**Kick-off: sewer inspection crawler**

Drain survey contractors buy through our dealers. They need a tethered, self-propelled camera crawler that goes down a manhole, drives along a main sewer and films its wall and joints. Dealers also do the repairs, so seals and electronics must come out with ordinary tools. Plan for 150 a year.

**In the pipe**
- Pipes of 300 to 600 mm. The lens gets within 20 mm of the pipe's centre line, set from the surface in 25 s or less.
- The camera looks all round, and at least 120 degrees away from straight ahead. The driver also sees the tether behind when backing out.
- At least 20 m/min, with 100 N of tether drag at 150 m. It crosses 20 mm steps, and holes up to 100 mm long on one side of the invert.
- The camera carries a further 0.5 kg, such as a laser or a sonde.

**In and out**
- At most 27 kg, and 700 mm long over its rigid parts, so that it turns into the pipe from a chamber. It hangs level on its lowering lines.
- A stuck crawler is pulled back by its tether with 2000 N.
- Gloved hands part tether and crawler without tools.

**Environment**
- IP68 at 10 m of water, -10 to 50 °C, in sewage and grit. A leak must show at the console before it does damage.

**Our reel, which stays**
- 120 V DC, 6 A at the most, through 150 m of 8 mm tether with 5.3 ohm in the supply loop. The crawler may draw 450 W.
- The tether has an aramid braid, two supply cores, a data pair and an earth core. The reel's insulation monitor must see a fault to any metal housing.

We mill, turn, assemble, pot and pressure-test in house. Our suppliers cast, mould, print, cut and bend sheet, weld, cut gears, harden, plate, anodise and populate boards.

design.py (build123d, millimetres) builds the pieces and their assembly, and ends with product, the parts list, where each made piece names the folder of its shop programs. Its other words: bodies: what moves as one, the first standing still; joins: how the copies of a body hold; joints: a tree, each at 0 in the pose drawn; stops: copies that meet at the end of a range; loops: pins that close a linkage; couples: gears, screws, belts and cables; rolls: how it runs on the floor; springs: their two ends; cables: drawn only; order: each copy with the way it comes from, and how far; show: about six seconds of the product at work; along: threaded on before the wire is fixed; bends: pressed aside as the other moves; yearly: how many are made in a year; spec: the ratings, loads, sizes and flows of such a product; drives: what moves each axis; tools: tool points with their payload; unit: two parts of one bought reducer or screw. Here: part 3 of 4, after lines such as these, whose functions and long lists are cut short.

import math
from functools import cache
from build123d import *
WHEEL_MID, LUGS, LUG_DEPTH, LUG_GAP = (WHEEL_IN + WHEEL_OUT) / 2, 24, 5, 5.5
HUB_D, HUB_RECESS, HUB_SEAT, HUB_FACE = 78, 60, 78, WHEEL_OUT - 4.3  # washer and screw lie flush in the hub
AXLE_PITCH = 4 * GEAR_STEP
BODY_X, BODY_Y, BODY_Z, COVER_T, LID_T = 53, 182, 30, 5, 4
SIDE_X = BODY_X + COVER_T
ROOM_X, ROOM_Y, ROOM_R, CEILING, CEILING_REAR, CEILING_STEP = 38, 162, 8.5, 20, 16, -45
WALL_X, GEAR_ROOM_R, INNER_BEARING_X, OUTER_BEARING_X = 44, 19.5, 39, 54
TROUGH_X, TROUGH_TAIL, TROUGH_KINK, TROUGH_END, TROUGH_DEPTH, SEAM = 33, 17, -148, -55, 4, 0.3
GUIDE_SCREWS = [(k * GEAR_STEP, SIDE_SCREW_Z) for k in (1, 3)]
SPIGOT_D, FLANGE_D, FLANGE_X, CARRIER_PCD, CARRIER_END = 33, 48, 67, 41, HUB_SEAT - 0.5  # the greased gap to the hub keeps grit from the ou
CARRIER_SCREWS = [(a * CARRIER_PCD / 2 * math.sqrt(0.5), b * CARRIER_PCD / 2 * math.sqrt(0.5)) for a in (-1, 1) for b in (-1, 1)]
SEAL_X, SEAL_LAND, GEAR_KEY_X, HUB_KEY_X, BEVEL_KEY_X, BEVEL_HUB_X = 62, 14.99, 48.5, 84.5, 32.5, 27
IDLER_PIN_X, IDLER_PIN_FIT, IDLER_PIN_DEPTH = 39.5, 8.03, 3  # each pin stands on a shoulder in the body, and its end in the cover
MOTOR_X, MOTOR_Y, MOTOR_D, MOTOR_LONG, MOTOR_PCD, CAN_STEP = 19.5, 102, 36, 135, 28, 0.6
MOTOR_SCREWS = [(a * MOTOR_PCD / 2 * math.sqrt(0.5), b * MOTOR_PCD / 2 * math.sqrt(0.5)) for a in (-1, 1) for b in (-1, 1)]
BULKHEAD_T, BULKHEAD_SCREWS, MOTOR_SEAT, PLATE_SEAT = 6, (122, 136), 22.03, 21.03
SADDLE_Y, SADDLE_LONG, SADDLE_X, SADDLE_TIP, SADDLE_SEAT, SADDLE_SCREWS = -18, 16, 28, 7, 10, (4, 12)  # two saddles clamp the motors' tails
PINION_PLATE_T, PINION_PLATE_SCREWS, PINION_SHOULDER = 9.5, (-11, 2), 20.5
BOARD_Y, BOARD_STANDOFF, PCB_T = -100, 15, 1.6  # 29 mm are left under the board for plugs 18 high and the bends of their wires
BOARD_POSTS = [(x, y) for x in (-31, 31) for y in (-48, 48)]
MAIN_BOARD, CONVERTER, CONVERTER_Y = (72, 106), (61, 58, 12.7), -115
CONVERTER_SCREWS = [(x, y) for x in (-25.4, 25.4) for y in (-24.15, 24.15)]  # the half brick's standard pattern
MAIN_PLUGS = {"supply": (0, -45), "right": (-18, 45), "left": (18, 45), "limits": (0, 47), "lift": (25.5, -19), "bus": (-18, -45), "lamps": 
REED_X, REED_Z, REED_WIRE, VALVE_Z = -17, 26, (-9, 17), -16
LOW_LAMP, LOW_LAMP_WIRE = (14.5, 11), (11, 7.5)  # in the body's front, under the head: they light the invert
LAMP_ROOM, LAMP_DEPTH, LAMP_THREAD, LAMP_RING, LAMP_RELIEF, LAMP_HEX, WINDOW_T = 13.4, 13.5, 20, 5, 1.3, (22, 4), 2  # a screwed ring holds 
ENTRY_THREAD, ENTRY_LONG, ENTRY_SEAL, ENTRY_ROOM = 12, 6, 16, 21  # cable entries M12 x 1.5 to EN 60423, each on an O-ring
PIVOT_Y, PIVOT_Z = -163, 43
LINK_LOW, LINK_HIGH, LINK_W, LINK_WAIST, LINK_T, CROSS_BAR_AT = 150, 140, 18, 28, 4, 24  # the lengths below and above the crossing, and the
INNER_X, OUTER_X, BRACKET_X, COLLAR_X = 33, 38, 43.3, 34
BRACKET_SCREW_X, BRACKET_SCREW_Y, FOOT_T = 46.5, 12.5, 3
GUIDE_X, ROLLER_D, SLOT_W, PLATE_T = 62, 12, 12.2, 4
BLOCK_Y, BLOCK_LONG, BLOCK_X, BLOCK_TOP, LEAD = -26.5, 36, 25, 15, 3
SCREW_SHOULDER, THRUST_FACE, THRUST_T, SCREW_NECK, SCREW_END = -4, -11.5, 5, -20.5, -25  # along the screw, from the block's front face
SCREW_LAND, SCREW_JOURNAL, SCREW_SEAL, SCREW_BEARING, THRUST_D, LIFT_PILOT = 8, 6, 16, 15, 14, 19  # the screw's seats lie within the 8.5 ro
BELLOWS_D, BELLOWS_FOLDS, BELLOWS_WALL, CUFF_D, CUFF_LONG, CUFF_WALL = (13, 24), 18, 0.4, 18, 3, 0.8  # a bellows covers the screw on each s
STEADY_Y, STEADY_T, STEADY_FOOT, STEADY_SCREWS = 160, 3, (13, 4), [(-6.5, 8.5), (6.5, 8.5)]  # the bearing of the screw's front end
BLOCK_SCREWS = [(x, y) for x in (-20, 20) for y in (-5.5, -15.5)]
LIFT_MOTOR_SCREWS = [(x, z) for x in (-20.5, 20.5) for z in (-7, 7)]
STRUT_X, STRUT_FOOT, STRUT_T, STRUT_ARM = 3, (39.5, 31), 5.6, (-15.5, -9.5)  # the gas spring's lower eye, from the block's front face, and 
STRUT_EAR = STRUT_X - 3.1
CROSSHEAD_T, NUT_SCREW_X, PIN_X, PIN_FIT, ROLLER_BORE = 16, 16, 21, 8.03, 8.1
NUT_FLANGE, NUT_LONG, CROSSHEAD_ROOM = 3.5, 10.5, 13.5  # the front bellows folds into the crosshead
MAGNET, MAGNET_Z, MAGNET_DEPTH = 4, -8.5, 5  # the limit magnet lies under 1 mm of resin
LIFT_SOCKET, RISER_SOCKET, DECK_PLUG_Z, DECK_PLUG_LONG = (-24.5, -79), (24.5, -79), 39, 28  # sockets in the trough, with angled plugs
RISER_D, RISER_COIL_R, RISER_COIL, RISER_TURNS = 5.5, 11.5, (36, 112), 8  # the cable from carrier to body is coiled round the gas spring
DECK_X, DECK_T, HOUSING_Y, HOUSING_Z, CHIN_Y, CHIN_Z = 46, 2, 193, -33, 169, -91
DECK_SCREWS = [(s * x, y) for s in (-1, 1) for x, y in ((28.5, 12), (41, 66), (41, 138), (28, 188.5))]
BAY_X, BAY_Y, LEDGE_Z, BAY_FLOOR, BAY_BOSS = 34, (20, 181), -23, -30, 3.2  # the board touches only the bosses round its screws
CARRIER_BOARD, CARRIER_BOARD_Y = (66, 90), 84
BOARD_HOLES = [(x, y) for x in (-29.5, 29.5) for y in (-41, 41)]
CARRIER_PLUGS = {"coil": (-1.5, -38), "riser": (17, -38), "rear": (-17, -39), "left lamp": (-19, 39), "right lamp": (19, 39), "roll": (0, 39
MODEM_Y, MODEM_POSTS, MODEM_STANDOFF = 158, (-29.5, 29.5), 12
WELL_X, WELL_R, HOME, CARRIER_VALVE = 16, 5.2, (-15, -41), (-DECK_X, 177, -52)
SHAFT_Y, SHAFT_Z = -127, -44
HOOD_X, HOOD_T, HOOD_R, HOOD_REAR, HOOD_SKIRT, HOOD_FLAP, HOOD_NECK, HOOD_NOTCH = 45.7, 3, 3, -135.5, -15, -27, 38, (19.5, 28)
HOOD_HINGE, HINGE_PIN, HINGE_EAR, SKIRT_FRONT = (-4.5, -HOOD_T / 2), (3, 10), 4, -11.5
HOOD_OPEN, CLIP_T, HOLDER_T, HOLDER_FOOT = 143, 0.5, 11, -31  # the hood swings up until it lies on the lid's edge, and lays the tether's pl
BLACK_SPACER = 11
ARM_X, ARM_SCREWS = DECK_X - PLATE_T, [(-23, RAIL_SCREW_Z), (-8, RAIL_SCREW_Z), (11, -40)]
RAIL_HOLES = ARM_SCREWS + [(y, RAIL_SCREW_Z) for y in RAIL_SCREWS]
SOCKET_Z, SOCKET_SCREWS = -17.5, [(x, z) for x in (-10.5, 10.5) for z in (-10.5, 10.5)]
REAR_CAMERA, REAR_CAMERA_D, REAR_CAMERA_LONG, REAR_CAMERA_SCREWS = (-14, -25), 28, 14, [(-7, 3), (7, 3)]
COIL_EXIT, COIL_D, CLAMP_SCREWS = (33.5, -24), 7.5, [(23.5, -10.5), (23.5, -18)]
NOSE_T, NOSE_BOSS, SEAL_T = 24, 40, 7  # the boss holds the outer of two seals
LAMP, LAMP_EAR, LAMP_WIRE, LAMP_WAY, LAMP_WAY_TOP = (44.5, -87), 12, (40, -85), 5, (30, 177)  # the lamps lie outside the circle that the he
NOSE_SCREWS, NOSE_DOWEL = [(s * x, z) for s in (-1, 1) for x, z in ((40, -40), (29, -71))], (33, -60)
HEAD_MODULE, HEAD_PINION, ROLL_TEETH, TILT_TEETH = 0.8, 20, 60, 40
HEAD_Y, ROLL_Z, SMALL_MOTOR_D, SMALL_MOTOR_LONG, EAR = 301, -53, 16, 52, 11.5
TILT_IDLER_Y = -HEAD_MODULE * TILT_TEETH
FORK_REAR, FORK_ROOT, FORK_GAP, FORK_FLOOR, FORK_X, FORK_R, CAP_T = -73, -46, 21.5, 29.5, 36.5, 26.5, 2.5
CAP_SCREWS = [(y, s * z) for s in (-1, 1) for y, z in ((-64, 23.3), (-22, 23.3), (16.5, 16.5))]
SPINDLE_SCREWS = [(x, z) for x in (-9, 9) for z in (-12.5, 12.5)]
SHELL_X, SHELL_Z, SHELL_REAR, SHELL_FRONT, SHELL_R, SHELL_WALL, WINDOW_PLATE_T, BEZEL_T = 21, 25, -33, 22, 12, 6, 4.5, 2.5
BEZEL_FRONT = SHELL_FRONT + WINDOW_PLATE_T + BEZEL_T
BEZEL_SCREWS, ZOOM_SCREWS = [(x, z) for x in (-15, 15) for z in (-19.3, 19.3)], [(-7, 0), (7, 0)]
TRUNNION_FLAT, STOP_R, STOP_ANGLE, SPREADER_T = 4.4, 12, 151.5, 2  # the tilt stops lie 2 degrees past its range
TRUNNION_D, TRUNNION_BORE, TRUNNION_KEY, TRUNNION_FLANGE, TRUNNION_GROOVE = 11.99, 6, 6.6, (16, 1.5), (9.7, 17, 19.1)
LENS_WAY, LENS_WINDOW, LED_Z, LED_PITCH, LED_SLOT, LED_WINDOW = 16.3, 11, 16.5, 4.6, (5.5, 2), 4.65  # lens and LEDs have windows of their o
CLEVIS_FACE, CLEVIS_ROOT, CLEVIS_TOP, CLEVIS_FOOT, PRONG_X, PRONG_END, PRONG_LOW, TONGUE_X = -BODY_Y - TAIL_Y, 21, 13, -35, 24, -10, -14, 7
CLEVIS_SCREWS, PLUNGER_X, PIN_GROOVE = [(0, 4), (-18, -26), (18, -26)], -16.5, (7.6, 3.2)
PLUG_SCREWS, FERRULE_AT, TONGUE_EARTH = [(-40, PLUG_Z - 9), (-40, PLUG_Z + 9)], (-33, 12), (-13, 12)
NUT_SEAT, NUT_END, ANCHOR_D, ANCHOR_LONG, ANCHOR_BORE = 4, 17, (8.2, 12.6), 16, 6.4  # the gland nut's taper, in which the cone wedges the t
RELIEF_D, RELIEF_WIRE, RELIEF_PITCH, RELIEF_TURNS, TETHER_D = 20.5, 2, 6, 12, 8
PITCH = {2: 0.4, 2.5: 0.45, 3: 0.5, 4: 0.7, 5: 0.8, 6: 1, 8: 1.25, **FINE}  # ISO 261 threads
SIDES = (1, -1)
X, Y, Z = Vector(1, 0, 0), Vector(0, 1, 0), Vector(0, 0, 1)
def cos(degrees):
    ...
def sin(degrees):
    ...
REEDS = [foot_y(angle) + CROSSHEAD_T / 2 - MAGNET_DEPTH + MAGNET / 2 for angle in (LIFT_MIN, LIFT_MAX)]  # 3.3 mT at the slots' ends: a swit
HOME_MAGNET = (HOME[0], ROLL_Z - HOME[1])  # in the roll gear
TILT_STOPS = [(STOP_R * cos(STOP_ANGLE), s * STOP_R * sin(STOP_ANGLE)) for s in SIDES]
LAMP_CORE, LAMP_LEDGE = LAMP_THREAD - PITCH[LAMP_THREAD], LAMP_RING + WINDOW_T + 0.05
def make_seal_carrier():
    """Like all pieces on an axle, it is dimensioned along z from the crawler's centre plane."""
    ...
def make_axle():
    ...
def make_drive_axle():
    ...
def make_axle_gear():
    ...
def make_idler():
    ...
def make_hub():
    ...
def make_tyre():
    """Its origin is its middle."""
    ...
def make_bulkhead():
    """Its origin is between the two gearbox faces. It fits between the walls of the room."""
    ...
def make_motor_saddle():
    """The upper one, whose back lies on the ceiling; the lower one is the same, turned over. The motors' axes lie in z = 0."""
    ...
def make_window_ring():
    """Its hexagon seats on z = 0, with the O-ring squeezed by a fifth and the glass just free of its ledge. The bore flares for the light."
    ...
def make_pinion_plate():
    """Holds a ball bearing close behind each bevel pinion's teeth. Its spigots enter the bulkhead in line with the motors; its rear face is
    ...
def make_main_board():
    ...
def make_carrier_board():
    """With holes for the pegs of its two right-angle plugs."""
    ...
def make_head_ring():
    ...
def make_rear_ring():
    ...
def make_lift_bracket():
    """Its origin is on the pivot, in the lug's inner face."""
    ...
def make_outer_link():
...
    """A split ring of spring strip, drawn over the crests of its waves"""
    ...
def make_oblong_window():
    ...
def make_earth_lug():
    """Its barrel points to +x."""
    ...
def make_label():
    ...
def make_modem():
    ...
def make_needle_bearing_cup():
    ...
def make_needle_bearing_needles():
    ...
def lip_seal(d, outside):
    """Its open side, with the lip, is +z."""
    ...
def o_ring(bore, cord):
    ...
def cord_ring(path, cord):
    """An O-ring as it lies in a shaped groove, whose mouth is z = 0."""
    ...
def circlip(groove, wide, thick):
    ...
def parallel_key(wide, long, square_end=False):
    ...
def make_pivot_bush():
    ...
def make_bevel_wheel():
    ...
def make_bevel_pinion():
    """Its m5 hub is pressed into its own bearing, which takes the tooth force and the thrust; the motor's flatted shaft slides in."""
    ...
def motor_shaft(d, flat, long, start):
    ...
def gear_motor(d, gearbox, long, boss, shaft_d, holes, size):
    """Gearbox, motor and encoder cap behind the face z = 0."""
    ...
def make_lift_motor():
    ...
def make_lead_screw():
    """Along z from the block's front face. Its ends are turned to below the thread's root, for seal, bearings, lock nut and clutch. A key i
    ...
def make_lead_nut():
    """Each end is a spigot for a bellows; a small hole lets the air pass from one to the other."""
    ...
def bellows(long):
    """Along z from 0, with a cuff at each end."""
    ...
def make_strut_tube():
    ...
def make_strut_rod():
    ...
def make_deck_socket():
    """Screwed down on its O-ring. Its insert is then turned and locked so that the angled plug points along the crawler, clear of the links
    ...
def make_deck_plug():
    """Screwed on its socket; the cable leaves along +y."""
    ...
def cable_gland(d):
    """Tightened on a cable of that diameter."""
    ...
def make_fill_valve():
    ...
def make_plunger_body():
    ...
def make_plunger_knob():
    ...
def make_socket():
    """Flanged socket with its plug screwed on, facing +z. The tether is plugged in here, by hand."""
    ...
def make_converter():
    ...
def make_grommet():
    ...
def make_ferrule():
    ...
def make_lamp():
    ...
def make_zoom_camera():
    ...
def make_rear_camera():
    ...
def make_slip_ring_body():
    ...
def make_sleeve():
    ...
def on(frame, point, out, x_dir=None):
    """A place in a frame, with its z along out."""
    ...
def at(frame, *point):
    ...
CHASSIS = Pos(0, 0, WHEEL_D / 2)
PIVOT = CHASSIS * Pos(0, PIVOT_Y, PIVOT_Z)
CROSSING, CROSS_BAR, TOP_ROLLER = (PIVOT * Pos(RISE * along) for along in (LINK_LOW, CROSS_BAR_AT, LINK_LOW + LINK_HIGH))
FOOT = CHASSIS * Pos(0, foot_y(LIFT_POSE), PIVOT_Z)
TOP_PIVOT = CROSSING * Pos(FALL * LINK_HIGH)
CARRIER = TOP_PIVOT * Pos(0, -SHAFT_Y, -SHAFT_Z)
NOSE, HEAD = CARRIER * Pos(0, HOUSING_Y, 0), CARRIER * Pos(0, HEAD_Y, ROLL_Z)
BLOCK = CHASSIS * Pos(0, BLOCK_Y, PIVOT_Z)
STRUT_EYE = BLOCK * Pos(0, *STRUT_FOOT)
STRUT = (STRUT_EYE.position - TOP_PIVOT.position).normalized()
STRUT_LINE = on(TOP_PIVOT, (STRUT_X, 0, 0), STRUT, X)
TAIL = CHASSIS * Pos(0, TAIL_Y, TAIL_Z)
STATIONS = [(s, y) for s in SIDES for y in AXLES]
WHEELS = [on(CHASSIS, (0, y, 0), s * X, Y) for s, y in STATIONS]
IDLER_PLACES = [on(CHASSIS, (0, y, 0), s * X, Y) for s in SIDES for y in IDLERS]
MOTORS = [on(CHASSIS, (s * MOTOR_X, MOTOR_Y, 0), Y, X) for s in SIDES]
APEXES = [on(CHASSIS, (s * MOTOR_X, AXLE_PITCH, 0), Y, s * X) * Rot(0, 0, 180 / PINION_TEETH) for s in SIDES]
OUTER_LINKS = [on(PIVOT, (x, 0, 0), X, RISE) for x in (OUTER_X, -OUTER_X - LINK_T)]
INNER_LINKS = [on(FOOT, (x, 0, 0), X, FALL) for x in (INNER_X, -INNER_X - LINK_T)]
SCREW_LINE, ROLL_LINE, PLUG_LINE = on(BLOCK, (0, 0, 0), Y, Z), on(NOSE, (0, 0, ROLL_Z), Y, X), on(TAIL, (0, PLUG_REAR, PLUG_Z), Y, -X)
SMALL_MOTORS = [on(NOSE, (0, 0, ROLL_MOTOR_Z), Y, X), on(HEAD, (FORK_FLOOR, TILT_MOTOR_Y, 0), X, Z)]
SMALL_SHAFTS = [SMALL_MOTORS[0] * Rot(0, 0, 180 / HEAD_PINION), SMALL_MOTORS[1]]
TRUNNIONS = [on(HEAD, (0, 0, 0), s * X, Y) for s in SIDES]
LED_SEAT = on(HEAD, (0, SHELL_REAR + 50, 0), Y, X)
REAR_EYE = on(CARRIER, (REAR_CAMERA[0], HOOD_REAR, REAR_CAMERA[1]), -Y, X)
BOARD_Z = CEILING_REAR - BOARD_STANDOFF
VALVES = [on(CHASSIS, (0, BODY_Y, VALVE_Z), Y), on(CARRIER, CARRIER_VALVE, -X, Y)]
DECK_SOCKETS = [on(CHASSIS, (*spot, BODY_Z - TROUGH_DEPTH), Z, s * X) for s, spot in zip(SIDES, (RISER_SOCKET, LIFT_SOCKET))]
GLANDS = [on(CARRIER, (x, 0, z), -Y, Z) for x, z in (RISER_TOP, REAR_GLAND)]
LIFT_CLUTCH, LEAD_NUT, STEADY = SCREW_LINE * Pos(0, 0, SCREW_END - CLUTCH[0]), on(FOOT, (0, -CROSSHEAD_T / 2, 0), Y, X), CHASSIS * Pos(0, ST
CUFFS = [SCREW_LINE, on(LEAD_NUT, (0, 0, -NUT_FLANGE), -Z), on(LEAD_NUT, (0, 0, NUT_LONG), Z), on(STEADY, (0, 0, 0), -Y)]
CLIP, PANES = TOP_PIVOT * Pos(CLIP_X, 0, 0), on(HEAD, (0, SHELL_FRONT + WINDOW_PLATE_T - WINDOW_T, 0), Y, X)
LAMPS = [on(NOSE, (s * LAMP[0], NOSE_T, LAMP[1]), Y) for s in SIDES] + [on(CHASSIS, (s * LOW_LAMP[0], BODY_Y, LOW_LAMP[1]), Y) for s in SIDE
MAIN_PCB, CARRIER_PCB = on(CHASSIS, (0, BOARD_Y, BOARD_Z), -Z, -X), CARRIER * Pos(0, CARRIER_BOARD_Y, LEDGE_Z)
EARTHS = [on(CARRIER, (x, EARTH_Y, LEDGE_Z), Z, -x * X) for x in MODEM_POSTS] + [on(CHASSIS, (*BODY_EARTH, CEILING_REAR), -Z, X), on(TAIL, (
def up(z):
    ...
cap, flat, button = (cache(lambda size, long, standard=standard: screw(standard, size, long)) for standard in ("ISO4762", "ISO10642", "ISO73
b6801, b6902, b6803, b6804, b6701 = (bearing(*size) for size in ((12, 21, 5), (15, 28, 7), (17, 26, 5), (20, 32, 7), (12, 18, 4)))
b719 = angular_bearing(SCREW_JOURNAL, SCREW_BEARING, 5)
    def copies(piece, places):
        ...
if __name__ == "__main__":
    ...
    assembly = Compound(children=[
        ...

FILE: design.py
        *copies(make_axle(), [w for w, (s, y) in zip(WHEELS, STATIONS) if y < AXLE_PITCH]),  # Axle
        *copies(make_drive_axle(), WHEELS[2::3]),  # Drive axle
        *copies(b6801[0], [w * up(INNER_BEARING_X) for w in WHEELS]),  # Inner bearing inner ring
        *copies(b6801[1], [w * up(INNER_BEARING_X) for w in WHEELS]),  # Inner bearing outer ring
        *copies(b6902[0], [w * up(OUTER_BEARING_X) for w in WHEELS]),  # Outer bearing inner ring
        *copies(b6902[1], [w * up(OUTER_BEARING_X) for w in WHEELS]),  # Outer bearing outer ring
        *copies(make_axle_gear(), WHEELS),  # Axle gear
        *copies(parallel_key(4, 8, square_end=True), [w * Pos(3.5, 0, GEAR_KEY_X) for w in WHEELS]),  # Gear key

        *copies(parallel_key(4, 10), [w * Pos(3.5, 0, BEVEL_KEY_X) for w in WHEELS[2::3]]),  # Bevel key
        *copies(make_idler(), IDLER_PLACES),  # Idler gear
        *copies(make_needle_bearing_cup(), [p * up(WALL_X + 0.5) for p in IDLER_PLACES]),  # Idler bearing cup
        *copies(make_needle_bearing_needles(), [p * up(WALL_X + 0.5) for p in IDLER_PLACES]),  # Idler bearing needles
        *copies(dowel(8, 16), [p * up(IDLER_PIN_X) for p in IDLER_PLACES]),  # Idler pin
        *copies(make_seal_carrier(), WHEELS),  # Seal carrier
        *copies(o_ring(30.7, 1.5), [w * up(BODY_X + 2.45) for w in WHEELS]),  # Seal carrier O-ring
        *copies(lip_seal(15, 26), [on(w, (0, 0, SEAL_X + 7), s * Z) for w in WHEELS for s in (-1, 1)]),  # Axle seal
        *copies(cap(3, 10), [w * Pos(a, b, FLANGE_X) for w in WHEELS for a, b in CARRIER_SCREWS]),  # Seal carrier screw
        *copies(make_hub(), WHEELS),  # Wheel hub
        *copies(make_tyre(), [w * up(WHEEL_MID) for w in WHEELS]),  # Tyre
        *copies(parallel_key(4, 12), [w * Pos(3.5, 0, HUB_KEY_X) for w in WHEELS]),  # Hub key
        *copies(ring(5.3, 20, 1.5), [w * up(HUB_FACE) for w in WHEELS]),  # Wheel washer
        *copies(button(5, 12), [w * up(HUB_FACE + 1.5) for w in WHEELS]),  # Wheel screw with thread lock
        *copies(make_bevel_wheel(), [on(CHASSIS, (s * MOTOR_X, AXLE_PITCH, 0), -s * X, Y) for s in SIDES]),  # Bevel wheel
        *copies(circlip(11.5, 1.7, 1), [w * up(BEVEL_HUB_X - 1) for w in WHEELS[2::3]] + [t * up(FORK_FLOOR) for t in TRUNNIONS]),  # Circlip 12
        *copies(make_bevel_pinion(), APEXES),  # Bevel pinion
        *copies(b6803[0], [a * up(-PINION_SHOULDER - 5) for a in APEXES]),  # Pinion bearing inner ring
        *copies(b6803[1], [a * up(-PINION_SHOULDER - 5) for a in APEXES]),  # Pinion bearing outer ring
        CHASSIS * Pos(0, MOTOR_Y + BULKHEAD_T, 0) * make_pinion_plate(),  # Pinion plate-1
        *copies(flat(4, 14), [on(CHASSIS, (0, MOTOR_Y + BULKHEAD_T + PINION_PLATE_T, z), Y) for z in PINION_PLATE_SCREWS]),  # Pinion plate screw
        CHASSIS * Pos(0, MOTOR_Y, 0) * make_bulkhead(),  # Motor bulkhead-1
        on(CHASSIS, (REED_WIRE[0], MOTOR_Y, REED_WIRE[1]), Y) * make_grommet(),  # Bulkhead grommet-1
        *copies(cap(4, 16), [on(CHASSIS, (0, y, 9), -Z) for y in BULKHEAD_SCREWS]),  # Bulkhead screw
        *copies(gear_motor(MOTOR_D, 50, MOTOR_LONG, (22, 2.5), 8, MOTOR_SCREWS, 3), MOTORS),  # Drive motor
        *copies(motor_shaft(8, 7, 20, 5), [a * up(MOTOR_Y - AXLE_PITCH) for a in APEXES]),  # Drive motor shaft
        *copies(flat(3, 12), [m * Pos(a, b, BULKHEAD_T) for m in MOTORS for a, b in MOTOR_SCREWS]),  # Drive motor screw
        *copies(make_motor_saddle(), [CHASSIS * Pos(0, SADDLE_Y, 0) * Rot(0, angle, 0) for angle in (0, 180)]),  # Motor saddle
        *copies(cap(3, 35), [on(CHASSIS, (0, SADDLE_Y + y, -SADDLE_SEAT), -Z) for y in SADDLE_SCREWS]),  # Saddle screw
        on(CHASSIS, (0, CONVERTER_Y, CEILING_REAR), -Z, X) * make_converter(),  # Converter-1
        *copies(cap(3, 8), [on(CHASSIS, (x, CONVERTER_Y + y, CEILING_REAR - 3), -Z) for x, y in CONVERTER_SCREWS]),  # Converter screw
        *copies(standoff(BOARD_STANDOFF), [CHASSIS * Pos(x, BOARD_Y + y, BOARD_Z) for x, y in BOARD_POSTS]),  # Board standoff
        MAIN_PCB * make_main_board(),  # Main board-1
        *copies(cap(3, 6), [MAIN_PCB * Pos(x, y, PCB_T) for x, y in BOARD_POSTS]),  # Main board screw
        *copies(block(3, 12, 3), [CHASSIS * Pos(REED_X, y, REED_Z - 3) for y in REEDS]),  # Reed switch
        *copies(make_fill_valve(), [v * up(1) for v in VALVES]),  # Fill valve
        *copies(ring(8.7, 14, 1), VALVES),  # Valve seal
        *copies(o_ring(ENTRY_THREAD, 1.5), [place * up(-0.4) for place in DECK_SOCKETS + GLANDS]),  # Entry O-ring
        DECK_SOCKETS[0] * make_deck_socket(),  # Riser socket-1
        DECK_SOCKETS[0] * make_deck_plug(),  # Riser plug-1
        DECK_SOCKETS[1] * make_deck_socket(),  # Lift socket-1
        DECK_SOCKETS[1] * make_deck_plug(),  # Lift plug-1
        GLANDS[0] * cable_gland(RISER_D),  # Riser gland-1
        GLANDS[1] * cable_gland(4),  # Rear gland-1
        *copies(ring(3.2, 6, 0.4), EARTHS),  # Earth lock washer
        *copies(make_earth_lug(), [place * up(0.4) for place in EARTHS]),  # Earth lug
        *copies(cap(3, 6), [place * up(1.2) for place in EARTHS[:3]]),  # Earth screw
        EARTHS[3] * up(1.2) * cap(3, 5),  # Tongue earth screw-1
        # Tail
        TAIL * make_clevis(),  # Clevis-1
        *copies(cap(6, 20), [on(TAIL, (x, CLEVIS_ROOT + 7, z), -Y) for x, z in CLEVIS_SCREWS]),  # Clevis screw
        on(TAIL, (0, 0, 0), X, Y) * make_cross_pin(),  # Cross pin-1
        TAIL * Pos(PLUNGER_X, 0, CLEVIS_TOP) * make_plunger_body(),  # Plunger body-1
        TAIL * Pos(PLUNGER_X, 0, CLEVIS_TOP) * make_plunger_knob(),  # Plunger knob-1
        on(TAIL, (0, 0, 0), X, Y) * make_right_tongue(),  # Right tongue-1
        on(TAIL, (0, 0, 0), X, Y) * make_left_tongue(),  # Left tongue-1
        on(TAIL, (TONGUE_X, *FERRULE_AT), X) * make_ferrule(),  # Cable ferrule-1
        PLUG_LINE * make_connector_shell(),  # Connector shell-1
        *copies(cap(4, 25), [on(TAIL, (-11, y, z), -X) for y, z in PLUG_SCREWS]),  # Connector screw with thread lock
        PLUG_LINE * up(NUT_SEAT) * make_anchor_cone(),  # Anchor cone-1
        PLUG_LINE * up(NUT_SEAT - 4.3) * o_ring(TETHER_D, 2.5),  # Gland O-ring-1
        PLUG_LINE * up(NUT_SEAT) * make_gland_nut(),  # Gland nut-1
        on(PLUG_LINE, (0, 0, 0), -Z, Y) * make_relief_spring(),  # Relief spring-1
        TAIL * make_sleeve(),  # Tether sleeve-1
        # Lift
        *copies(make_lift_bracket(), [PIVOT * Pos(s * BRACKET_X, 0, 0) * Rot(0, 0, 90 - 90 * s) for s in SIDES]),  # Lift bracket
        *copies(cap(4, 10), [CHASSIS * Pos(s * BRACKET_SCREW_X, PIVOT_Y + k * BRACKET_SCREW_Y, BODY_Z + FOOT_T) for s in SIDES for k in SIDES]),  # Bracket screw
        on(PIVOT, (0, 0, 0), X) * make_base_shaft(),  # Base shaft-1
        *copies(ring(4.3, 12, 1), [on(PIVOT, (s * (BRACKET_X + PLATE_T), 0, 0), s * X) for s in SIDES]),  # Base shaft washer
        *copies(button(4, 10), [on(PIVOT, (s * (BRACKET_X + PLATE_T + 1), 0, 0), s * X) for s in SIDES]),  # Base shaft screw
        *copies(make_outer_link(), OUTER_LINKS),  # Outer link
        *copies(make_inner_link(), INNER_LINKS),  # Inner link
        *copies(make_pivot_bush(), [on(f, (s * x, 0, 0), s * k * X) for s in SIDES for f, x, k in ((PIVOT, OUTER_X + LINK_T, 1), (CROSSING, OUTER_X, -1), (FOOT, INNER_X + LINK_T, 1), (TOP_PIVOT, INNER_X + LINK_T, 1))]),  # Pivot bush
        on(CROSS_BAR, (0, 0, 0), X) * make_cross_bar(),  # Cross bar-1
        *copies(button(4, 12), [on(CROSS_BAR, (s * (OUTER_X + LINK_T), 0, 0), s * X) for s in SIDES]),  # Cross bar screw
        *copies(shoulder_screw(8, 6, 6, 11), [on(CROSSING, (s * (INNER_X + LINK_T), 0, 0), s * X) for s in SIDES]),  # Crossing screw
        *copies(hexagon(10, 5.2, 6), [on(CROSSING, (s * INNER_X, 0, 0), -s * X) for s in SIDES]),  # Crossing nut
        on(TOP_ROLLER, (0, 0, 0), X) * make_roller_shaft(),  # Roller shaft-1
        *copies(make_upper_roller(), [on(TOP_ROLLER, (s * (DECK_X - 0.2), 0, 0), s * X) for s in SIDES]),  # Upper roller
        *copies(make_lower_roller(), [on(FOOT, (s * (GUIDE_X - 0.2), 0, 0), s * X) for s in SIDES]),  # Lower roller
        *copies(make_guide_plate(), [on(CHASSIS, (x, 0, 0), X, Y) for x in (GUIDE_X, -GUIDE_X - PLATE_T)]),  # Guide plate
        *copies(ring(4.3, 10, GUIDE_X - SIDE_X), [on(CHASSIS, (s * SIDE_X, y, z), s * X) for s in SIDES for y, z in GUIDE_SCREWS]),  # Guide spacer
        *copies(button(4, 20), [on(CHASSIS, (s * (GUIDE_X + PLATE_T), y, z), s * X) for s in SIDES for y, z in GUIDE_SCREWS]),  # Guide screw
        FOOT * make_crosshead(),  # Crosshead-1
        *copies(dowel(8.01, 45), [on(FOOT, (s * PIN_X, 0, 0), s * X) for s in SIDES]),  # Crosshead pin
        on(FOOT, (REED_X, CROSSHEAD_T / 2 - MAGNET_DEPTH, MAGNET_Z), Y) * ring(0, MAGNET - 0.05, MAGNET),  # Limit magnet-1
        LEAD_NUT * make_lead_nut(),  # Lead nut-1
        CUFFS[0] * bellows((CUFFS[1].position - CUFFS[0].position).length),  # Rear bellows-1
        CUFFS[2] * bellows((CUFFS[3].position - CUFFS[2].position).length),  # Front bellows-1
        *copies(ring(CUFF_D + 2 * CUFF_WALL - 0.3, CUFF_D + 2 * CUFF_WALL + 0.7, CUFF_LONG - 1, 0.5), CUFFS),  # Bellows clamp
        STEADY * make_screw_steady(),  # Screw steady-1
        *copies(cap(4, 10), [STEADY * Pos(x, y, BODY_Z - PIVOT_Z + STEADY_FOOT[1]) for x, y in STEADY_SCREWS]),  # Steady screw
        *copies(cap(3, 10), [on(LEAD_NUT, (s * NUT_SCREW_X, 0, -NUT_FLANGE), -Z) for s in SIDES]),  # Lead nut screw
        BLOCK * make_screw_block(),  # Screw block-1
        *copies(cap(4, 25), [BLOCK * Pos(x, y, BODY_Z - PIVOT_Z + 20) for x, y in BLOCK_SCREWS]),  # Block screw
        SCREW_LINE * make_lead_screw(),  # Lead screw-1
        SCREW_LINE * up(SCREW_SHOULDER) * lip_seal(SCREW_LAND, SCREW_SEAL),  # Screw seal-1
        SCREW_LINE * up(SCREW_SHOULDER - 5) * b719[0],  # Screw bearing inner ring-1
        SCREW_LINE * up(SCREW_SHOULDER - 5) * b719[1],  # Screw bearing outer ring-1
        SCREW_LINE * up(THRUST_FACE - 3.5) * ring(SCREW_JOURNAL + 0.2, THRUST_D, 3.5),  # Thrust bearing housing washer-1
        SCREW_LINE * up(THRUST_FACE - THRUST_T) * ring(SCREW_JOURNAL, THRUST_D - 0.2, THRUST_T - 3.52),  # Thrust bearing shaft washer-1
        on(SCREW_LINE, (0, 0, THRUST_FACE - THRUST_T), -Z, X) * hexagon(10, 3, SCREW_JOURNAL),  # Screw lock nut-1
        LIFT_CLUTCH * make_tolerance_ring(),  # Lift clutch ring-1
        SCREW_LINE * make_clutch_drum(),  # Clutch drum-1
        SCREW_LINE * up(0.4 - BLOCK_LONG) * o_ring(LIFT_PILOT, 1.5),  # Lift motor O-ring-1
        on(BLOCK, (0, -BLOCK_LONG, 0), Y, X) * make_lift_motor(),  # Lift motor-1
        SCREW_LINE * up(-BLOCK_LONG) * motor_shaft(6, 5.5, 10, 1.8),  # Lift motor shaft-1
        *copies(cap(3, 8), [on(BLOCK, (x, -BLOCK_LONG - 3, z), -Y) for x, z in LIFT_MOTOR_SCREWS]),  # Lift motor screw
        STRUT_LINE * make_strut_tube(),  # Gas spring tube-1
        on(STRUT_EYE, (STRUT_X, 0, 0), -STRUT, X) * make_strut_rod(),  # Gas spring rod-1
        on(STRUT_EYE, (STRUT_EAR, 0, 0), X) * shoulder_screw(6, 6, 5, 6),  # Gas spring screw-1
        on(TOP_PIVOT, (0, 0, 0), X) * make_upper_shaft(),  # Upper shaft-1
        *copies(ring(8.2, 11, ARM_X - OUTER_X), [on(TOP_PIVOT, (s * OUTER_X, 0, 0), s * X) for s in SIDES]),  # End spacer
        on(TOP_PIVOT, (0.2 - INNER_X, 0, 0), X) * ring(8.2, 11, 31),  # Long spacer-1
        *copies(ring(8.4, 16, 1.6), [on(TOP_PIVOT, (STRUT_X + s * 3.1, 0, 0), s * X) for s in SIDES]),  # Eye washer
        on(CLIP, (-BLACK_SPACER / 2, 0, 0), X) * ring(8.2, 14, BLACK_SPACER),  # Black spacer-1
        on(TOP_PIVOT, (INNER_X - 14.1, 0, 0), X) * ring(8.2, 12, 14),  # Short spacer-1
        *copies(ring(5.3, 10, 1), [on(TOP_PIVOT, (s * DECK_X, 0, 0), s * X) for s in SIDES]),  # Upper shaft washer
        *copies(cap(5, 12), [on(TOP_PIVOT, (s * (DECK_X + 1), 0, 0), s * X) for s in SIDES]),  # Upper shaft screw
        # Carrier
        CARRIER * make_housing(),  # Carrier housing-1
        CARRIER * make_carrier_lid(),  # Carrier lid-1
        CARRIER * up(-DECK_T) * cord_ring(BAY_SEAL, 1.5),  # Carrier lid O-ring-1
        *copies(button(3, 8), [CARRIER * Pos(x, y, 0) for x, y in DECK_SCREWS]),  # Carrier lid screw
        *copies(make_shaft_arm(), [on(CARRIER, (x, 0, 0), X, Y) for x in (ARM_X, -DECK_X)]),  # Shaft arm
        CARRIER * make_hood(),  # Hood-1
        *copies(dowel(*HINGE_PIN), [on(CARRIER, (s * DECK_X, *HOOD_HINGE), -s * X) for s in SIDES]),  # Hinge pin
        CLIP * make_hood_clip(),  # Hood clip-1
        on(CLIP, (0, 0, HOLDER_FOOT - SHAFT_Z - CLIP_T), -Z) * button(3, 8),  # Clip screw-1
        CARRIER * Pos(0, -84, 0) * make_label(),  # Label-1
        *copies(make_rail(), [on(CARRIER, (x, 0, 0), X, Y) for x in (DECK_X, -DECK_X - PLATE_T)]),  # Carrier rail
        *copies(cap(4, 10), [on(CARRIER, (s * (DECK_X + PLATE_T), y, z), s * X) for s in SIDES for y, z in RAIL_HOLES]),  # Rail screw
        on(CARRIER, (0, HOOD_REAR + HOOD_T, 0), -Y, X) * make_cable_holder(),  # Cable holder-1
        *copies(button(3, 10), [on(CARRIER, (x, HOOD_REAR, z), -Y) for x, z in CLAMP_SCREWS]),  # Holder screw
        REAR_EYE * make_rear_camera_case(),  # Rear camera case-1
        REAR_EYE * up(3) * make_rear_camera(),  # Rear camera-1
        REAR_EYE * up(7.5) * make_rear_ring(),  # Rear LED board-1
        REAR_EYE * ring(0, 25, 1.6, REAR_CAMERA_LONG - 2),  # Rear window-1
        *copies(cap(2.5, 6), [on(REAR_EYE, (x, y, -HOOD_T), -Z) for x, y in REAR_CAMERA_SCREWS]),  # Rear camera screw
        on(CARRIER, (0, 0, SOCKET_Z), -Y, X) * make_socket(),  # Carrier socket-1
        on(CARRIER, (0, 0.4, SOCKET_Z), Y) * o_ring(12, 1.5),  # Socket O-ring-1
        *copies(cap(3, 8), [on(CARRIER, (x, -3, SOCKET_Z + z), -Y) for x, z in SOCKET_SCREWS]),  # Socket screw
        CARRIER_PCB * make_carrier_board(),  # Carrier board-1
        *copies(cap(3, 6), [CARRIER * Pos(x, CARRIER_BOARD_Y + y, LEDGE_Z + PCB_T) for x, y in BOARD_HOLES]),  # Carrier board screw
        *copies(standoff(MODEM_STANDOFF), [on(CARRIER, (x, MODEM_Y, LEDGE_Z + MODEM_STANDOFF), -Z, Y) for x in MODEM_POSTS]),  # Modem standoff
        CARRIER * Pos(0, MODEM_Y, LEDGE_Z + MODEM_STANDOFF) * make_modem(),  # Tether modem-1
        *copies(cap(3, 6), [CARRIER * Pos(x, MODEM_Y, LEDGE_Z + MODEM_STANDOFF + PCB_T) for x in MODEM_POSTS]),  # Modem screw
        on(CARRIER, (HOME[0], HOUSING_Y, HOME[1]), -Y) * ring(0, 3.95, 10),  # Home switch-1
        NOSE * make_nose(),  # Nose-1
        on(NOSE, (0, 0, 0), -Y, X) * cord_ring(ROLL_SEAL, 1.5),  # Nose O-ring-1
        *copies(o_ring(6, 1.5), [on(NOSE, (s * LAMP_WIRE[0], 0.4, LAMP_WIRE[1]), Y) for s in SIDES]),  # Lamp O-ring
        *copies(dowel(3.01, 10), [on(NOSE, (s * NOSE_DOWEL[0], -6, NOSE_DOWEL[1]), Y) for s in SIDES]),  # Nose dowel
        *copies(cap(4, 30), [on(CARRIER, (x, CHIN_Y, z), -Y) for x, z in NOSE_SCREWS]),  # Nose screw
        *copies(make_lamp(), [lamp * up(-LAMP_DEPTH) for lamp in LAMPS]),  # Front lamp
        *copies(o_ring(15, 1.5), [lamp * up(-LAMP_LEDGE - 0.4) for lamp in LAMPS]),  # Window O-ring
        *copies(ring(0, LAMP_CORE - 0.5, WINDOW_T), [lamp * up(-LAMP_RING - WINDOW_T) for lamp in LAMPS]),  # Lamp window
        *copies(make_window_ring(), LAMPS),  # Window ring
        # Head
        *copies(gear_motor(SMALL_MOTOR_D, 22, SMALL_MOTOR_LONG, (5.97, 1.5), 4, [(s * 6, 0) for s in SIDES], 2), SMALL_MOTORS),  # Head motor
        *copies(motor_shaft(4, 3.5, 6.7, 1.8), SMALL_SHAFTS),  # Head motor shaft
        *copies(make_head_pinion(), SMALL_SHAFTS),  # Head pinion
        *copies(make_clutch_hub(), SMALL_SHAFTS + [LIFT_CLUTCH]),  # Clutch hub
        *copies(make_tolerance_ring(), SMALL_SHAFTS),  # Clutch ring
        *copies(make_motor_plate(), SMALL_MOTORS),  # Motor plate
        *copies(flat(2, 5), [m * Pos(s * 6, 0, 2) for m in SMALL_MOTORS for s in SIDES]),  # Head motor screw
        *copies(cap(2.5, 6), [m * Pos(s * EAR, 0, 2) for m in SMALL_MOTORS for s in SIDES]),  # Motor plate screw
        ROLL_LINE * make_spindle(),  # Roll spindle-1
        ROLL_LINE * make_roll_gear(),  # Roll gear-1
        ROLL_LINE * Pos(*HOME_MAGNET, 2.5) * ring(0, MAGNET - 0.05, MAGNET),  # Home magnet-1
        ROLL_LINE * Pos(8.2, 0, 5.5) * parallel_key(3, 6),  # Roll key-1
        ROLL_LINE * up(0.8) * circlip(19, 2.6, 1.2),  # Circlip 20-1
        ROLL_LINE * up(-7) * b6803[0],  # Rear roll bearing inner ring-1
        ROLL_LINE * up(-7) * b6803[1],  # Rear roll bearing outer ring-1
        ROLL_LINE * up(9) * b6804[0],  # Front roll bearing inner ring-1
        ROLL_LINE * up(9) * b6804[1],  # Front roll bearing outer ring-1
        *copies(lip_seal(22, 32), [on(ROLL_LINE, (0, 0, NOSE_T), s * Z) for s in (-1, 1)]),  # Roll seal
        ROLL_LINE * up(-3) * make_slip_ring_body(),  # Slip ring body-1
        ROLL_LINE * ring(2.5, 4.97, 12.9, -12),  # Slip ring hub-1
        ROLL_LINE * ring(4.8, 7.2, 4, -12),  # Slip ring bush-1
        ROLL_LINE * up(SPINDLE_END + 0.4) * o_ring(16, 1.5),  # Spindle O-ring-1
        *copies(flat(3, 8), [on(ROLL_LINE, (x, y, SPINDLE_END - 3), -Z) for x, y in SPINDLE_SCREWS]),  # Spindle screw
        HEAD * make_fork(),  # Head fork-1
        *copies(make_side_cap(), [t * up(FORK_X) for t in TRUNNIONS]),  # Side cap
        *copies(cord_ring(ARM_SEAL, 1.5), [t * up(FORK_X) for t in TRUNNIONS]),  # Side cap O-ring

        *copies(flat(2.5, 6), [t * Pos(y, z, FORK_X + CAP_T) for t in TRUNNIONS for y, z in CAP_SCREWS]),  # Side cap screw
        *copies(make_trunnion(), TRUNNIONS),  # Trunnion
        *copies(o_ring(TRUNNION_GROOVE[0], 1.5), [t * up(sum(TRUNNION_GROOVE[1:]) / 2) for t in TRUNNIONS]),  # Shell O-ring
        *copies(b6701[0], [t * up(FORK_FLOOR - 4) for t in TRUNNIONS]),  # Tilt bearing inner ring
        *copies(b6701[1], [t * up(FORK_FLOOR - 4) for t in TRUNNIONS]),  # Tilt bearing outer ring
        *copies(o_ring(11.8, 1.5), [t * up(FORK_FLOOR - 6.05) for t in TRUNNIONS]),  # Trunnion O-ring
        *copies(make_seal_washer(), [t * up(FORK_FLOOR - 5) for t in TRUNNIONS]),  # Seal washer
        TRUNNIONS[0] * up(FORK_FLOOR) * make_tilt_gear(),  # Tilt gear-1
        TRUNNIONS[0] * Pos(TILT_IDLER_Y, 0, FORK_FLOOR) * Rot(0, 0, 180 / TILT_TEETH) * make_tilt_idler(),  # Tilt idler-1
        TRUNNIONS[0] * Pos(TILT_IDLER_Y, 0, FORK_FLOOR - 5) * dowel(4.01, 12),  # Tilt idler pin-1
        *copies(dowel(3.01, 6), [TRUNNIONS[0] * Pos(y, z, FORK_FLOOR - 3.8) for y, z in TILT_STOPS] + [TRUNNIONS[0] * Pos(STOP_R, 0, FORK_FLOOR + 0.5)]),  # Tilt stop pin
        HEAD * make_camera_shell(),  # Camera shell-1
        on(HEAD, (0, SHELL_REAR + 4, 0), Y, X) * make_zoom_camera(),  # Zoom camera-1
        *copies(ring(3.1, 6.4, 1), [on(HEAD, (x, SHELL_REAR, z), -Y) for x, z in ZOOM_SCREWS]),  # Screw head seal
        *copies(cap(2.5, 10), [on(HEAD, (x, SHELL_REAR - 1, z), -Y) for x, z in ZOOM_SCREWS]),  # Zoom camera screw
        LED_SEAT * make_spreader(),  # Heat spreader-1
        LED_SEAT * up(SPREADER_T) * make_head_ring(),  # Head LED board-1
        on(HEAD, (0, SHELL_FRONT, 0), Y, X) * make_window_plate(),  # Window plate-1
        PANES * up(WINDOW_T) * make_bezel(),  # Bezel-1
        on(HEAD, (0, SHELL_FRONT, 0), Y, X) * cord_ring(SHELL_SEAL, 1.5),  # Bezel O-ring-1
        PANES * ring(0, 2 * LENS_WINDOW, WINDOW_T),  # Front window-1
        PANES * up(-0.45) * o_ring(18, 1.5),  # Front window O-ring-1
        *copies(make_oblong_window(), [PANES * Pos(0, s * LED_Z, 0) for s in SIDES]),  # Oblong window
        *copies(cord_ring(led_slot(LED_WINDOW - 1), 1.5), [PANES * Pos(0, s * LED_Z, -0.05) for s in SIDES]),  # Oblong window O-ring
        *copies(flat(2.5, 12), [on(HEAD, (x, BEZEL_FRONT, z), Y) for x, z in BEZEL_SCREWS]),  # Bezel screw
    ])


# ================================================================ Product
def n(piece, *numbers):
    return [f"{piece}-{k}" for k in numbers or (1,)]


def upto(piece, last, first=1):
    return n(piece, *range(first, last + 1))


def one(*pieces):
    return [f"{piece}-1" for piece in pieces]


def rings(name, *numbers):
    return n(f"{name} inner ring", *numbers) + n(f"{name} outer ring", *numbers)


def made(material, finish, *pieces, **more):
    return {piece: {"folder": piece.lower().replace(" ", "_"), "material": material, "finish": finish, **more} for piece in pieces}


def standard(name, *pieces):
    return {piece: {"bought": name, "finish": "stainless steel"} for piece in pieces}


def unit(name, material, finish, grams=None, **more):
    return {"bought": name, "material": material, "finish": finish, **({"grams": grams} if grams else {}), **more}


def thread(d, pitch, start, end, male=False):
    return {"male": male, "d": d, "pitch": pitch, "from": start, "to": end}


def put(names, way=None, travel=40, path=None):
    return {"put": names, **({"path": [tuple(move) for move in path]} if path else {"from": tuple(way), "travel": travel} if way else {})}


def group(name, first, *steps):
    return {"group": name, "steps": [put(first), *steps]}


def hinge(name, parent, child, frame, axis, point=(0, 0, 0), **more):
    return {"name": name, "type": "hinge", "on": parent, "moves": child, "at": at(frame, *point), "axis": tuple(axis), **more}


def mesh(follows, drive, ratio, *between):
    return {"follows": follows, "drive": drive, "ratio": ratio, "between": between}


STAINLESS, ALUMINIUM, BRASS = "stainless steel 304", "aluminium 6061-T6", "brass C360"
DRIVE_MOTOR = "planetary gear motor 36 mm, 24 V, 90 W, 66:1, 110 rpm, 5 N m, encoder, with suppression"
LIFT_MOTOR = "sealed planetary gear motor 32 mm IP68, 24 V, 15 W, 150 rpm, 0.75 N m, encoder, with suppression"
HEAD_MOTOR = "planetary gear motor 16 mm, 12 V, 2 W, 24 rpm, 0.26 N m, encoder, with suppression"
NEEDLE_BEARING = "drawn cup needle bearing HK0808, 8 x 12 x 8"
BEVELS, LEAD_SET = "straight bevel gear pair m1.5, 16:24, hardened, bores finished to order", "lead screw Tr12x3 with flanged nut, ends machined"
GAS_SPRING, SLIP_RING, PLUNGER = "stainless gas spring with eyes 6/15, stroke 105, length 270, 100 N", "capsule slip ring 12.5 mm, 12 ways, 2 A, HD video", "miniature index plunger M6, pin 3, stainless"
ENTRY, DECK_LINES = thread(ENTRY_THREAD, PITCH[ENTRY_THREAD], (0, 0, 0), (0, 0, -ENTRY_LONG), True), (("Riser", "4 pins and earth, 250 V 12 A"), ("Lift", "8 pins, 30 V 2 A"))
WHEEL_NAMES = [f"{side} {place} wheel" for side in ("right", "left") for place in ("rear", "middle", "front")]
AXLE_COPIES = ["Axle-1", "Axle-2", "Drive axle-1", "Axle-3", "Axle-4", "Drive axle-2"]
# Each side's gears from front to rear: (joint, copy)
TRAINS = [[(WHEEL_NAMES[3 * i + k // 4], f"Axle gear-{3 * i + k // 4 + 1}") if k % 4 == 0 else (f"idler {6 * i + k - k // 4}", f"Idler gear-{6 * i + k - k // 4}") for k in range(8, -1, -1)] for i in (0, 1)]


def side_steps(i, out):
    """Gears, cover and seals of the right (0) or left (1) side."""
    axles, idlers, drive = range(3 * i + 1, 3 * i + 4), range(6 * i + 1, 6 * i + 7), i + 1
    return [
        *[put(rings("Inner bearing", k), out) for k in axles], put(n("Idler pin", *idlers), out),
        *[step for k in axles for step in (
            group(f"axle {k}", [AXLE_COPIES[k - 1]], put(n("Gear key", k), Y, 10), put(n("Axle gear", k), -out)), put([f"@axle {k}"], out, 50))],
        *[step for k in idlers for step in (group(f"idler {k}", n("Idler gear", k), put(n("Idler bearing cup", k) + n("Idler bearing needles", k), out, 15)), put([f"@idler {k}"], out))],
        group(f"cover {drive}", n("Side cover", drive), put(n("Side cover O-ring", drive), -out, 10)), put([f"@cover {drive}"], out, 60),
        put(upto("Side cover screw", 10 * drive, 10 * i + 1), out),
        *[step for k in axles for step in (
            group(f"seals {k}", n("Seal carrier", k), put(rings("Outer bearing", k), -out, 15), put(n("Axle seal", 2 * k - 1), out, 20), put(n("Axle seal", 2 * k), out, 20), put(n("Seal carrier O-ring", k), -out, 10)),
            put([f"@seals {k}"], out, 50))],
        put(upto("Seal carrier screw", 12 * drive, 12 * i + 1), out),
        put(n("Bevel key", drive), path=[6 * Y, -50 * Z]), put(n("Bevel wheel", drive), path=[-16 * out, -60 * Z]), put(n("Circlip 12", drive), path=[-6 * out, -50 * Z])]


def link_steps(k, out):
    """One side of the scissor."""
    first = 4 * k - 3
    return [group(f"inner link {k}", n("Inner link", k), put(n("Pivot bush", first + 2, first + 3), out, 10)),
            group(f"links {k}", n("Outer link", k), put(n("Pivot bush", first), out, 10), put(n("Pivot bush", first + 1), -out, 10),
                  put([f"@inner link {k}"], -out, 20), put(n("Crossing screw", k), out), put(n("Crossing nut", k), -out, 15))]


def lamp_steps(*numbers):
    return [put(n(piece, *numbers), Y, 20) for piece in ("Front lamp", "Window O-ring", "Lamp window", "Window ring")]


def earth_steps(way, *numbers):
    return [put(n(piece, *numbers), way, 60) for piece in ("Earth lock washer", "Earth lug", "Earth screw")]


def motor_steps(k, way):
    return [group(f"clutch {k}", n("Clutch hub", k), put(n("Clutch ring", k), -way, 10), put(n("Head pinion", k), -way, 10)),
            group(f"head motor {k}", n("Head motor", k) + n("Head motor shaft", k), put(n("Motor plate", k), way, 15), put(n("Head motor screw", 2 * k - 1, 2 * k), way, 15), put([f"@clutch {k}"], way, 15))]


# Each lead is threaded with its contacts crimped on, and these are then latched into its plug. The camera's leads pass the left trunnion while the shell is still open, and its screws are driven with the shell tilted upright.
# The riser hangs from the carrier's gland with its plug free. With the lift raised it is wound round the gas spring and plugged into the deck; the rear camera's lead is drawn through its gland last.
ORDER = [
    put(one("Body")), put(upto("Reed switch", 2), -Z, 60), *side_steps(0, X), *side_steps(1, -X),
    group("pinions", one("Pinion plate"), *[put(rings("Pinion bearing", k), Y, 15) for k in (1, 2)], put(upto("Bevel pinion", 2), Y, 20)),
    group("motors", one("Motor bulkhead"), put(one("Bulkhead grommet"), Y, 15), *[put(n("Drive motor", k) + n("Drive motor shaft", k), -Y) for k in (1, 2)], put(upto("Drive motor screw", 8), Y),
          put(["@pinions"], Y, 45), put(upto("Pinion plate screw", 2), Y), put(n("Motor saddle", 1), Z, 20)),
    put(["@motors"], path=[-9 * Y, -60 * Z]), put(upto("Bulkhead screw", 2), -Z, 60), put(n("Motor saddle", 2), -Z), put(upto("Saddle screw", 2), -Z, 60),
    put(upto("Entry O-ring", 2), Z, 10), put(one("Riser socket", "Lift socket"), Z, 20), *earth_steps(-Z, 3),
    put(one("Converter"), -Z, 60), put(upto("Converter screw", 4), -Z, 60), put(upto("Board standoff", 4), -Z, 60), put(one("Main board"), -Z), put(upto("Main board screw", 4), -Z, 50),
    put(one("Valve seal"), Y, 10), put(one("Fill valve"), Y, 20), *lamp_steps(3, 4),
    group("bottom lid", one("Bottom lid"), put(one("Bottom lid O-ring"), Z, 10)), put(["@bottom lid"], -Z, 20), put(upto("Bottom lid screw", 16), -Z, 20),
    put(one("Clevis"), -Y, 20), put(upto("Clevis screw", 3), -Y, 60),
    group("left tongue", one("Left tongue"), put(n("Earth lock washer", 4), X, 60), put(n("Earth lug", 4), X, 60), put(one("Tongue earth screw"), X, 60)),
    group("tongue", one("Right tongue"), put(one("Cable ferrule"), X, 10), put(["@left tongue"], -X, 10)),
    group("anchor", one("Gland nut"), put(one("Gland O-ring"), -Y, 20), put(one("Anchor cone"), Y, 25)),
    group("connector", one("Connector shell"), put(["@anchor"], -Y), put(one("Tether sleeve"), -Y, 15),
          {"put": one("Relief spring"), "along": "Tether sleeve-1"}, put(["@tongue"], Y), put(upto("Connector screw with thread lock", 2), -X)),
    put(["@connector"], -Y, 50), put(one("Cross pin"), X, 60), put(one("Plunger body", "Plunger knob"), Z, 20),
    group("crosshead", one("Crosshead"), put(one("Limit magnet"), Y, 10), put(one("Lead nut"), -Y, 30), put(upto("Lead nut screw", 2), -Y, 20)),
    group("lift clutch", n("Clutch hub", 3), put(one("Lift clutch ring"), -Y, 10), put(one("Clutch drum"), -Y, 10)),
    *[group(f"{side.lower()} bellows", one(f"{side} bellows"), put(n("Bellows clamp", k), -Y, 5), put(n("Bellows clamp", k + 1), Y, 5)) for side, k in (("Rear", 1), ("Front", 3))],
    group("lift drive", one("Screw block"), put(rings("Screw bearing"), Y, 20), put(one("Screw seal"), Y, 15), put(one("Lead screw"), Y),
          put(one("Thrust bearing housing washer", "Thrust bearing shaft washer"), -Y, 30), put(one("Screw lock nut"), -Y, 30), put(["@lift clutch"], -Y, 30),
          put(one("Lift motor O-ring"), -Y, 10), put(one("Lift motor", "Lift motor shaft"), -Y, 20), put(upto("Lift motor screw", 4), -Y, 20),
          put(["@rear bellows"], Y, 200), put(["@crosshead"], Y, 50), put(["@front bellows"], Y), put(one("Screw steady"), Y, 15)),
    put(["@lift drive"], Z), put(upto("Block screw", 4) + upto("Steady screw", 2), Z, 50), put(one("Lift plug"), Z, 20),
    *link_steps(1, X), *link_steps(2, -X),
    group("upper shaft", one("Upper shaft"), put(one("Gas spring tube", "Gas spring rod"), X, 50), put(n("Eye washer", 1), X, 50), put(one("Black spacer"), X), put(one("Short spacer"), X), put(n("Eye washer", 2), -X, 50), put(one("Long spacer"), -X, 50)),
    group("scissor", ["@links 1"], put(one("Base shaft", "Cross bar", "Roller shaft"), -X, 20), put(["@upper shaft"], -X, 20), put(["@links 2"], -X), put(n("Cross bar screw", 1), X, 20), put(n("Cross bar screw", 2), -X, 20),
          *[put(n(piece, k), out, 20) for k, out in ((1, X), (2, -X)) for piece in ("Lift bracket", "Base shaft washer", "Base shaft screw", "Upper roller", "End spacer")]),
    put(["@scissor"], Z, 100), put(upto("Bracket screw", 4), Z, 20),
    *[step for k, out in ((1, X), (2, -X)) for step in (put(n("Crosshead pin", k), out, 60), put(n("Lower roller", k), out), put(n("Guide spacer", 2 * k - 1, 2 * k), out, 20), put(n("Guide plate", k), out, 20), put(n("Guide screw", 2 * k - 1, 2 * k), out))],
    put(one("Gas spring screw"), path=[15 * X, 40 * Z]),
    group("rear camera", one("Rear camera case"), put(one("Rear camera"), -Y, 20), put(one("Rear LED board"), -Y, 20), put(one("Rear window"), -Y, 10)),
    group("holder", one("Cable holder"), put(one("Hood clip"), -Z, 10), put(one("Clip screw"), -Z)),
    group("hood", one("Hood"), put(upto("Hinge pin", 2), Y, 10), put(one("Label"), Z, 5), put(["@rear camera"], -Y, 10), put(upto("Rear camera screw", 2), Y, 15), put(["@holder"], -Z), put(upto("Holder screw", 2), -Y, 15),
          put(n("Shaft arm", 1), X, 10), put(n("Shaft arm", 2), -X, 10)),
    put(["@hood"], Z, 70), *[put(n(piece, k), out, 20) for k, out in ((1, X), (2, -X)) for piece in ("Upper shaft washer", "Upper shaft screw")],
    *motor_steps(1, Y), *motor_steps(2, X),
    *[group(f"trunnion {k}", n("Trunnion", k), put(n("Shell O-ring", k), out, 25)) for k, out in ((1, X), (2, -X))],
    *[group(f"sealed screw {k}", n("Zoom camera screw", k), put(n("Screw head seal", k), Y, 15)) for k in (1, 2)],
    group("head", one("Head fork"), put(one("Spindle O-ring"), -Y, 10), put(one("Roll spindle"), -Y, 10), put(upto("Spindle screw", 4), -Y, 55), put(one("Slip ring body", "Slip ring hub"), -Y, 30), put(one("Camera shell"), Y, 70),
          *[step for k, out in ((1, X), (2, -X)) for step in (
              put(n("Trunnion O-ring", k), out, 20), put(n("Seal washer", k), out, 20), put(rings("Tilt bearing", k), out, 20), put([f"@trunnion {k}"], path=[-24 * out, 50 * Y]), put(n("Circlip 12", 2 + k), out, 15))],
          put(one("Zoom camera"), Y, 60), *[put([f"@sealed screw {k}"], path=[-9.2 * Y, 40 * Z]) for k in (1, 2)],
          put(one("Heat spreader"), Y, 15), put(one("Head LED board"), Y, 15), put(one("Bezel O-ring"), Y, 10), put(one("Window plate"), Y, 10),
          put(one("Front window O-ring") + upto("Oblong window O-ring", 2), Y, 10), put(one("Front window") + upto("Oblong window", 2), Y, 10), put(one("Bezel"), Y, 10), put(upto("Bezel screw", 4), Y, 15),
          put(["@head motor 2"], X, 70), put(n("Motor plate screw", 3, 4), X, 15), put(one("Tilt idler pin") + upto("Tilt stop pin", 2), X, 20),
          group("tilt gear", one("Tilt gear"), put(n("Tilt stop pin", 3), -X, 10)), put(["@tilt gear"], X, 20), put(one("Tilt idler"), X, 15),
          *[step for k, out in ((1, X), (2, -X)) for step in (put(n("Side cap O-ring", k), out, 10), put(n("Side cap", k), out, 10), put(upto("Side cap screw", 6 * k, 6 * k - 5), out, 15))]),
    group("roll gear", one("Roll gear"), put(one("Home magnet"), -Y, 10)),
    group("nose", one("Nose"), put(rings("Front roll bearing"), -Y, 25), put(n("Roll seal", 1), Y, 20), put(n("Roll seal", 2), Y, 15), *lamp_steps(1, 2), put(["@head"], Y, 50),
          put(one("Roll key"), path=[4 * X, -25 * Y]), put(["@roll gear"], -Y, 30), put(one("Circlip 20"), -Y, 20), put(one("Nose O-ring") + upto("Lamp O-ring", 2), -Y, 15)),
    group("carrier", one("Carrier housing"), put(one("Slip ring bush", "Home switch"), Y, 20), put(rings("Rear roll bearing"), Y, 15), put(upto("Nose dowel", 2), Y, 15), put(["@head motor 1"], Y, 60), put(n("Motor plate screw", 1, 2), Y, 15),
          put(["@nose"], Y, 30), put(upto("Nose screw", 4), -Y, 40), put(one("Socket O-ring") + n("Entry O-ring", 3, 4), -Y, 10), put(one("Riser gland", "Rear gland"), -Y, 15), put(one("Carrier socket"), -Y, 15), put(upto("Socket screw", 4), -Y, 45),
          put(n("Valve seal", 2), -X, 10), put(n("Fill valve", 2), -X, 20), *earth_steps(Z, 1, 2), put(upto("Modem standoff", 2), Z), put(one("Tether modem"), Z, 20), put(upto("Modem screw", 2), Z, 20),
          put(one("Carrier board"), Z), put(upto("Carrier board screw", 4), Z), put(one("Carrier lid O-ring"), Z, 10), put(one("Carrier lid"), Z, 10), put(upto("Carrier lid screw", 8), Z, 15)),
    put(n("Carrier rail", 1), path=[6 * X, 60 * Z]), put(upto("Rail screw", 3), X, 20), put(["@carrier"], path=[40 * Y, 100 * Z]), put(upto("Rail screw", 7, 4), X, 20), put(n("Carrier rail", 2), path=[-6 * X, 60 * Z]), put(upto("Rail screw", 14, 8), -X, 20),
    put(one("Riser plug"), Z, 10),
    *[step for k, (s, y) in enumerate(STATIONS, 1) for step in (
        put(n("Hub key", k), Y, 10), group(f"wheel {k}", n("Wheel hub", k), put(n("Tyre", k), s * X)), put([f"@wheel {k}"], s * X), put(n("Wheel washer", k), s * X, 15), put(n("Wheel screw with thread lock", k), s * X, 25))],
]


def cable(d, finish, *runs):
    return {"d": d, "finish": finish, "through": [point for run in runs for point in run]}


def via(body, frame, *points):
    return [[body, at(frame, *point)] for point in points]


def in_body(*points):
    return via("chassis", CHASSIS, *points)


def in_carrier(*points):
    return via("carrier", CARRIER, *points)


def u_turn(x, start, end, z, way=-1):
    """Half a circle from one y to another, below z or above it."""
    middle, r = (start + end) / 2, (start - end) / 2
    return [(x, middle + r * cos(angle), z + way * abs(r) * sin(angle)) for angle in range(0, 181, 45)]


def main_plug(name, start, x=0, y=0, high=12):
    """Down at that y, round under the board, and straight up into a plug of that height."""
    x, y = x - MAIN_PLUGS[name][0], BOARD_Y + MAIN_PLUGS[name][1] + y
    return in_body(*u_turn(x, start, y, BOARD_Z - high), (x, y, BOARD_Z - 7))


def carrier_plug(name, aside=0, way=1):
    """From the front or the rear, under the lid, and down into an upright plug."""
    x, y = CARRIER_PLUGS[name][0] + aside, CARRIER_BOARD_Y + CARRIER_PLUGS[name][1]
    return in_carrier(*u_turn(x, y + 14.4 * way, y, LEDGE_Z + 10.5, 1)[2:], (x, y, LEDGE_Z + 7))


def lying_plug(name):
    """Straight into a right-angle plug at the carrier board's rear edge."""
    return via("carrier", CARRIER_PCB * Pos(*CARRIER_PLUGS[name], PCB_T + 3.7), (0, -14, 0), (0, -3, 0))


def riser_coil(body, first, last):
    """Six points a turn. The coil draws out with the gas spring."""
    step = (RISER_COIL[1] - RISER_COIL[0]) / (6 * RISER_TURNS)
    return via(body, STRUT_LINE, *[(RISER_COIL_R * cos(60 * k), RISER_COIL_R * sin(60 * k), RISER_COIL[0] + k * step) for k in range(first, last + 1)])


def deck_plug(k):
    """Straight into an angled plug on the deck."""
    return via("chassis", DECK_SOCKETS[k], *[(0, DECK_PLUG_LONG + y, DECK_PLUG_Z) for y in (5, 0)])


def under_socket(spot, x=0, y=0):
    """Down from a deck socket's tail into the room."""
    return in_body(*[(spot[0] + x, spot[1] + y, z) for z in (BODY_Z - TROUGH_DEPTH - ENTRY_LONG, CEILING_REAR - 1)])


def earth_lug(body, k):
    """Straight into a lug's barrel."""
    return via(body, EARTHS[k], *[(x, 0, 2.1) for x in (13, 10, 6)])


def round_board(s, aside=0):
    """Forward over the main board, round its front edge, and back under its parts."""
    x = s * 25.5 + aside
    return in_body((x, -70, 7), (x, -54, 6), (x, -44, 2), (x, -41, -8), (x, -46, -18), (x, -58, -21), (x, -90, -20.5))


def nose_lamp(s, aside):
    """From one of the nose's lamps back into the chin, and up into the bay."""
    head, foot = lamp_way(s)
    points = [(foot.X, HOUSING_Y + y, foot.Z) for y in (NOSE_T - LAMP_DEPTH + 0.8, 5, 0, -11)] + [foot + (head - foot) * share for share in (0.08, 0.3, 0.7, 1)]
    return via("carrier", CARRIER * Pos(aside, 0, 0), *map(tuple, points), (s * 26, 173, -21))


def low_lamp(s, aside):
    """From one of the body's lamps into the room."""
    x, z = s * LOW_LAMP_WIRE[0] + aside, LOW_LAMP_WIRE[1]
    return in_body((x, BODY_Y - LAMP_DEPTH + 0.8, z), (x, BODY_Y - LAMP_DEPTH - 3, z), (x, ROOM_Y - 1, z))


ORANGE, BLACK, RED, GREY, EARTH = "#f4672a rubber", "black rubber", "red rubber", "grey rubber", "green rubber"
# The coiled cable hangs slack from the hood to the tongue: four points a turn
COIL = [(13, -252, 79), (30, -260, 87), (42, -269, 89), (29, -253, 87), (23, -252, 98), (34, -252, 108), (48, -247, 106), (37, -233, 104), (27, -232, 115), (42, -238, 125), (54, -231, 124),
        (44, -221, 122), (29, -222, 132), (41, -229, 142), (50, -210, 141), (36, -200, 140), (23, -214, 150), (34, -215, 160), (42, -196, 158), (29, -189, 158), (13, -198, 167), (26, -191, 177)]
# The rear camera's lead lies in a loop, which draws out as the hood opens
HOOD_LOOP = [(-13, -104, -23), (-12, -78, -21), (-16, -68, -20), (-25, -65, -19), (-34, -69, -17), (-38, -78, -15), (-34, -87, -13), (-25, -91, -12), (-16, -87, -11), (-12, -77, -11), (-16, -58, -12), (-22, -40, -15)]
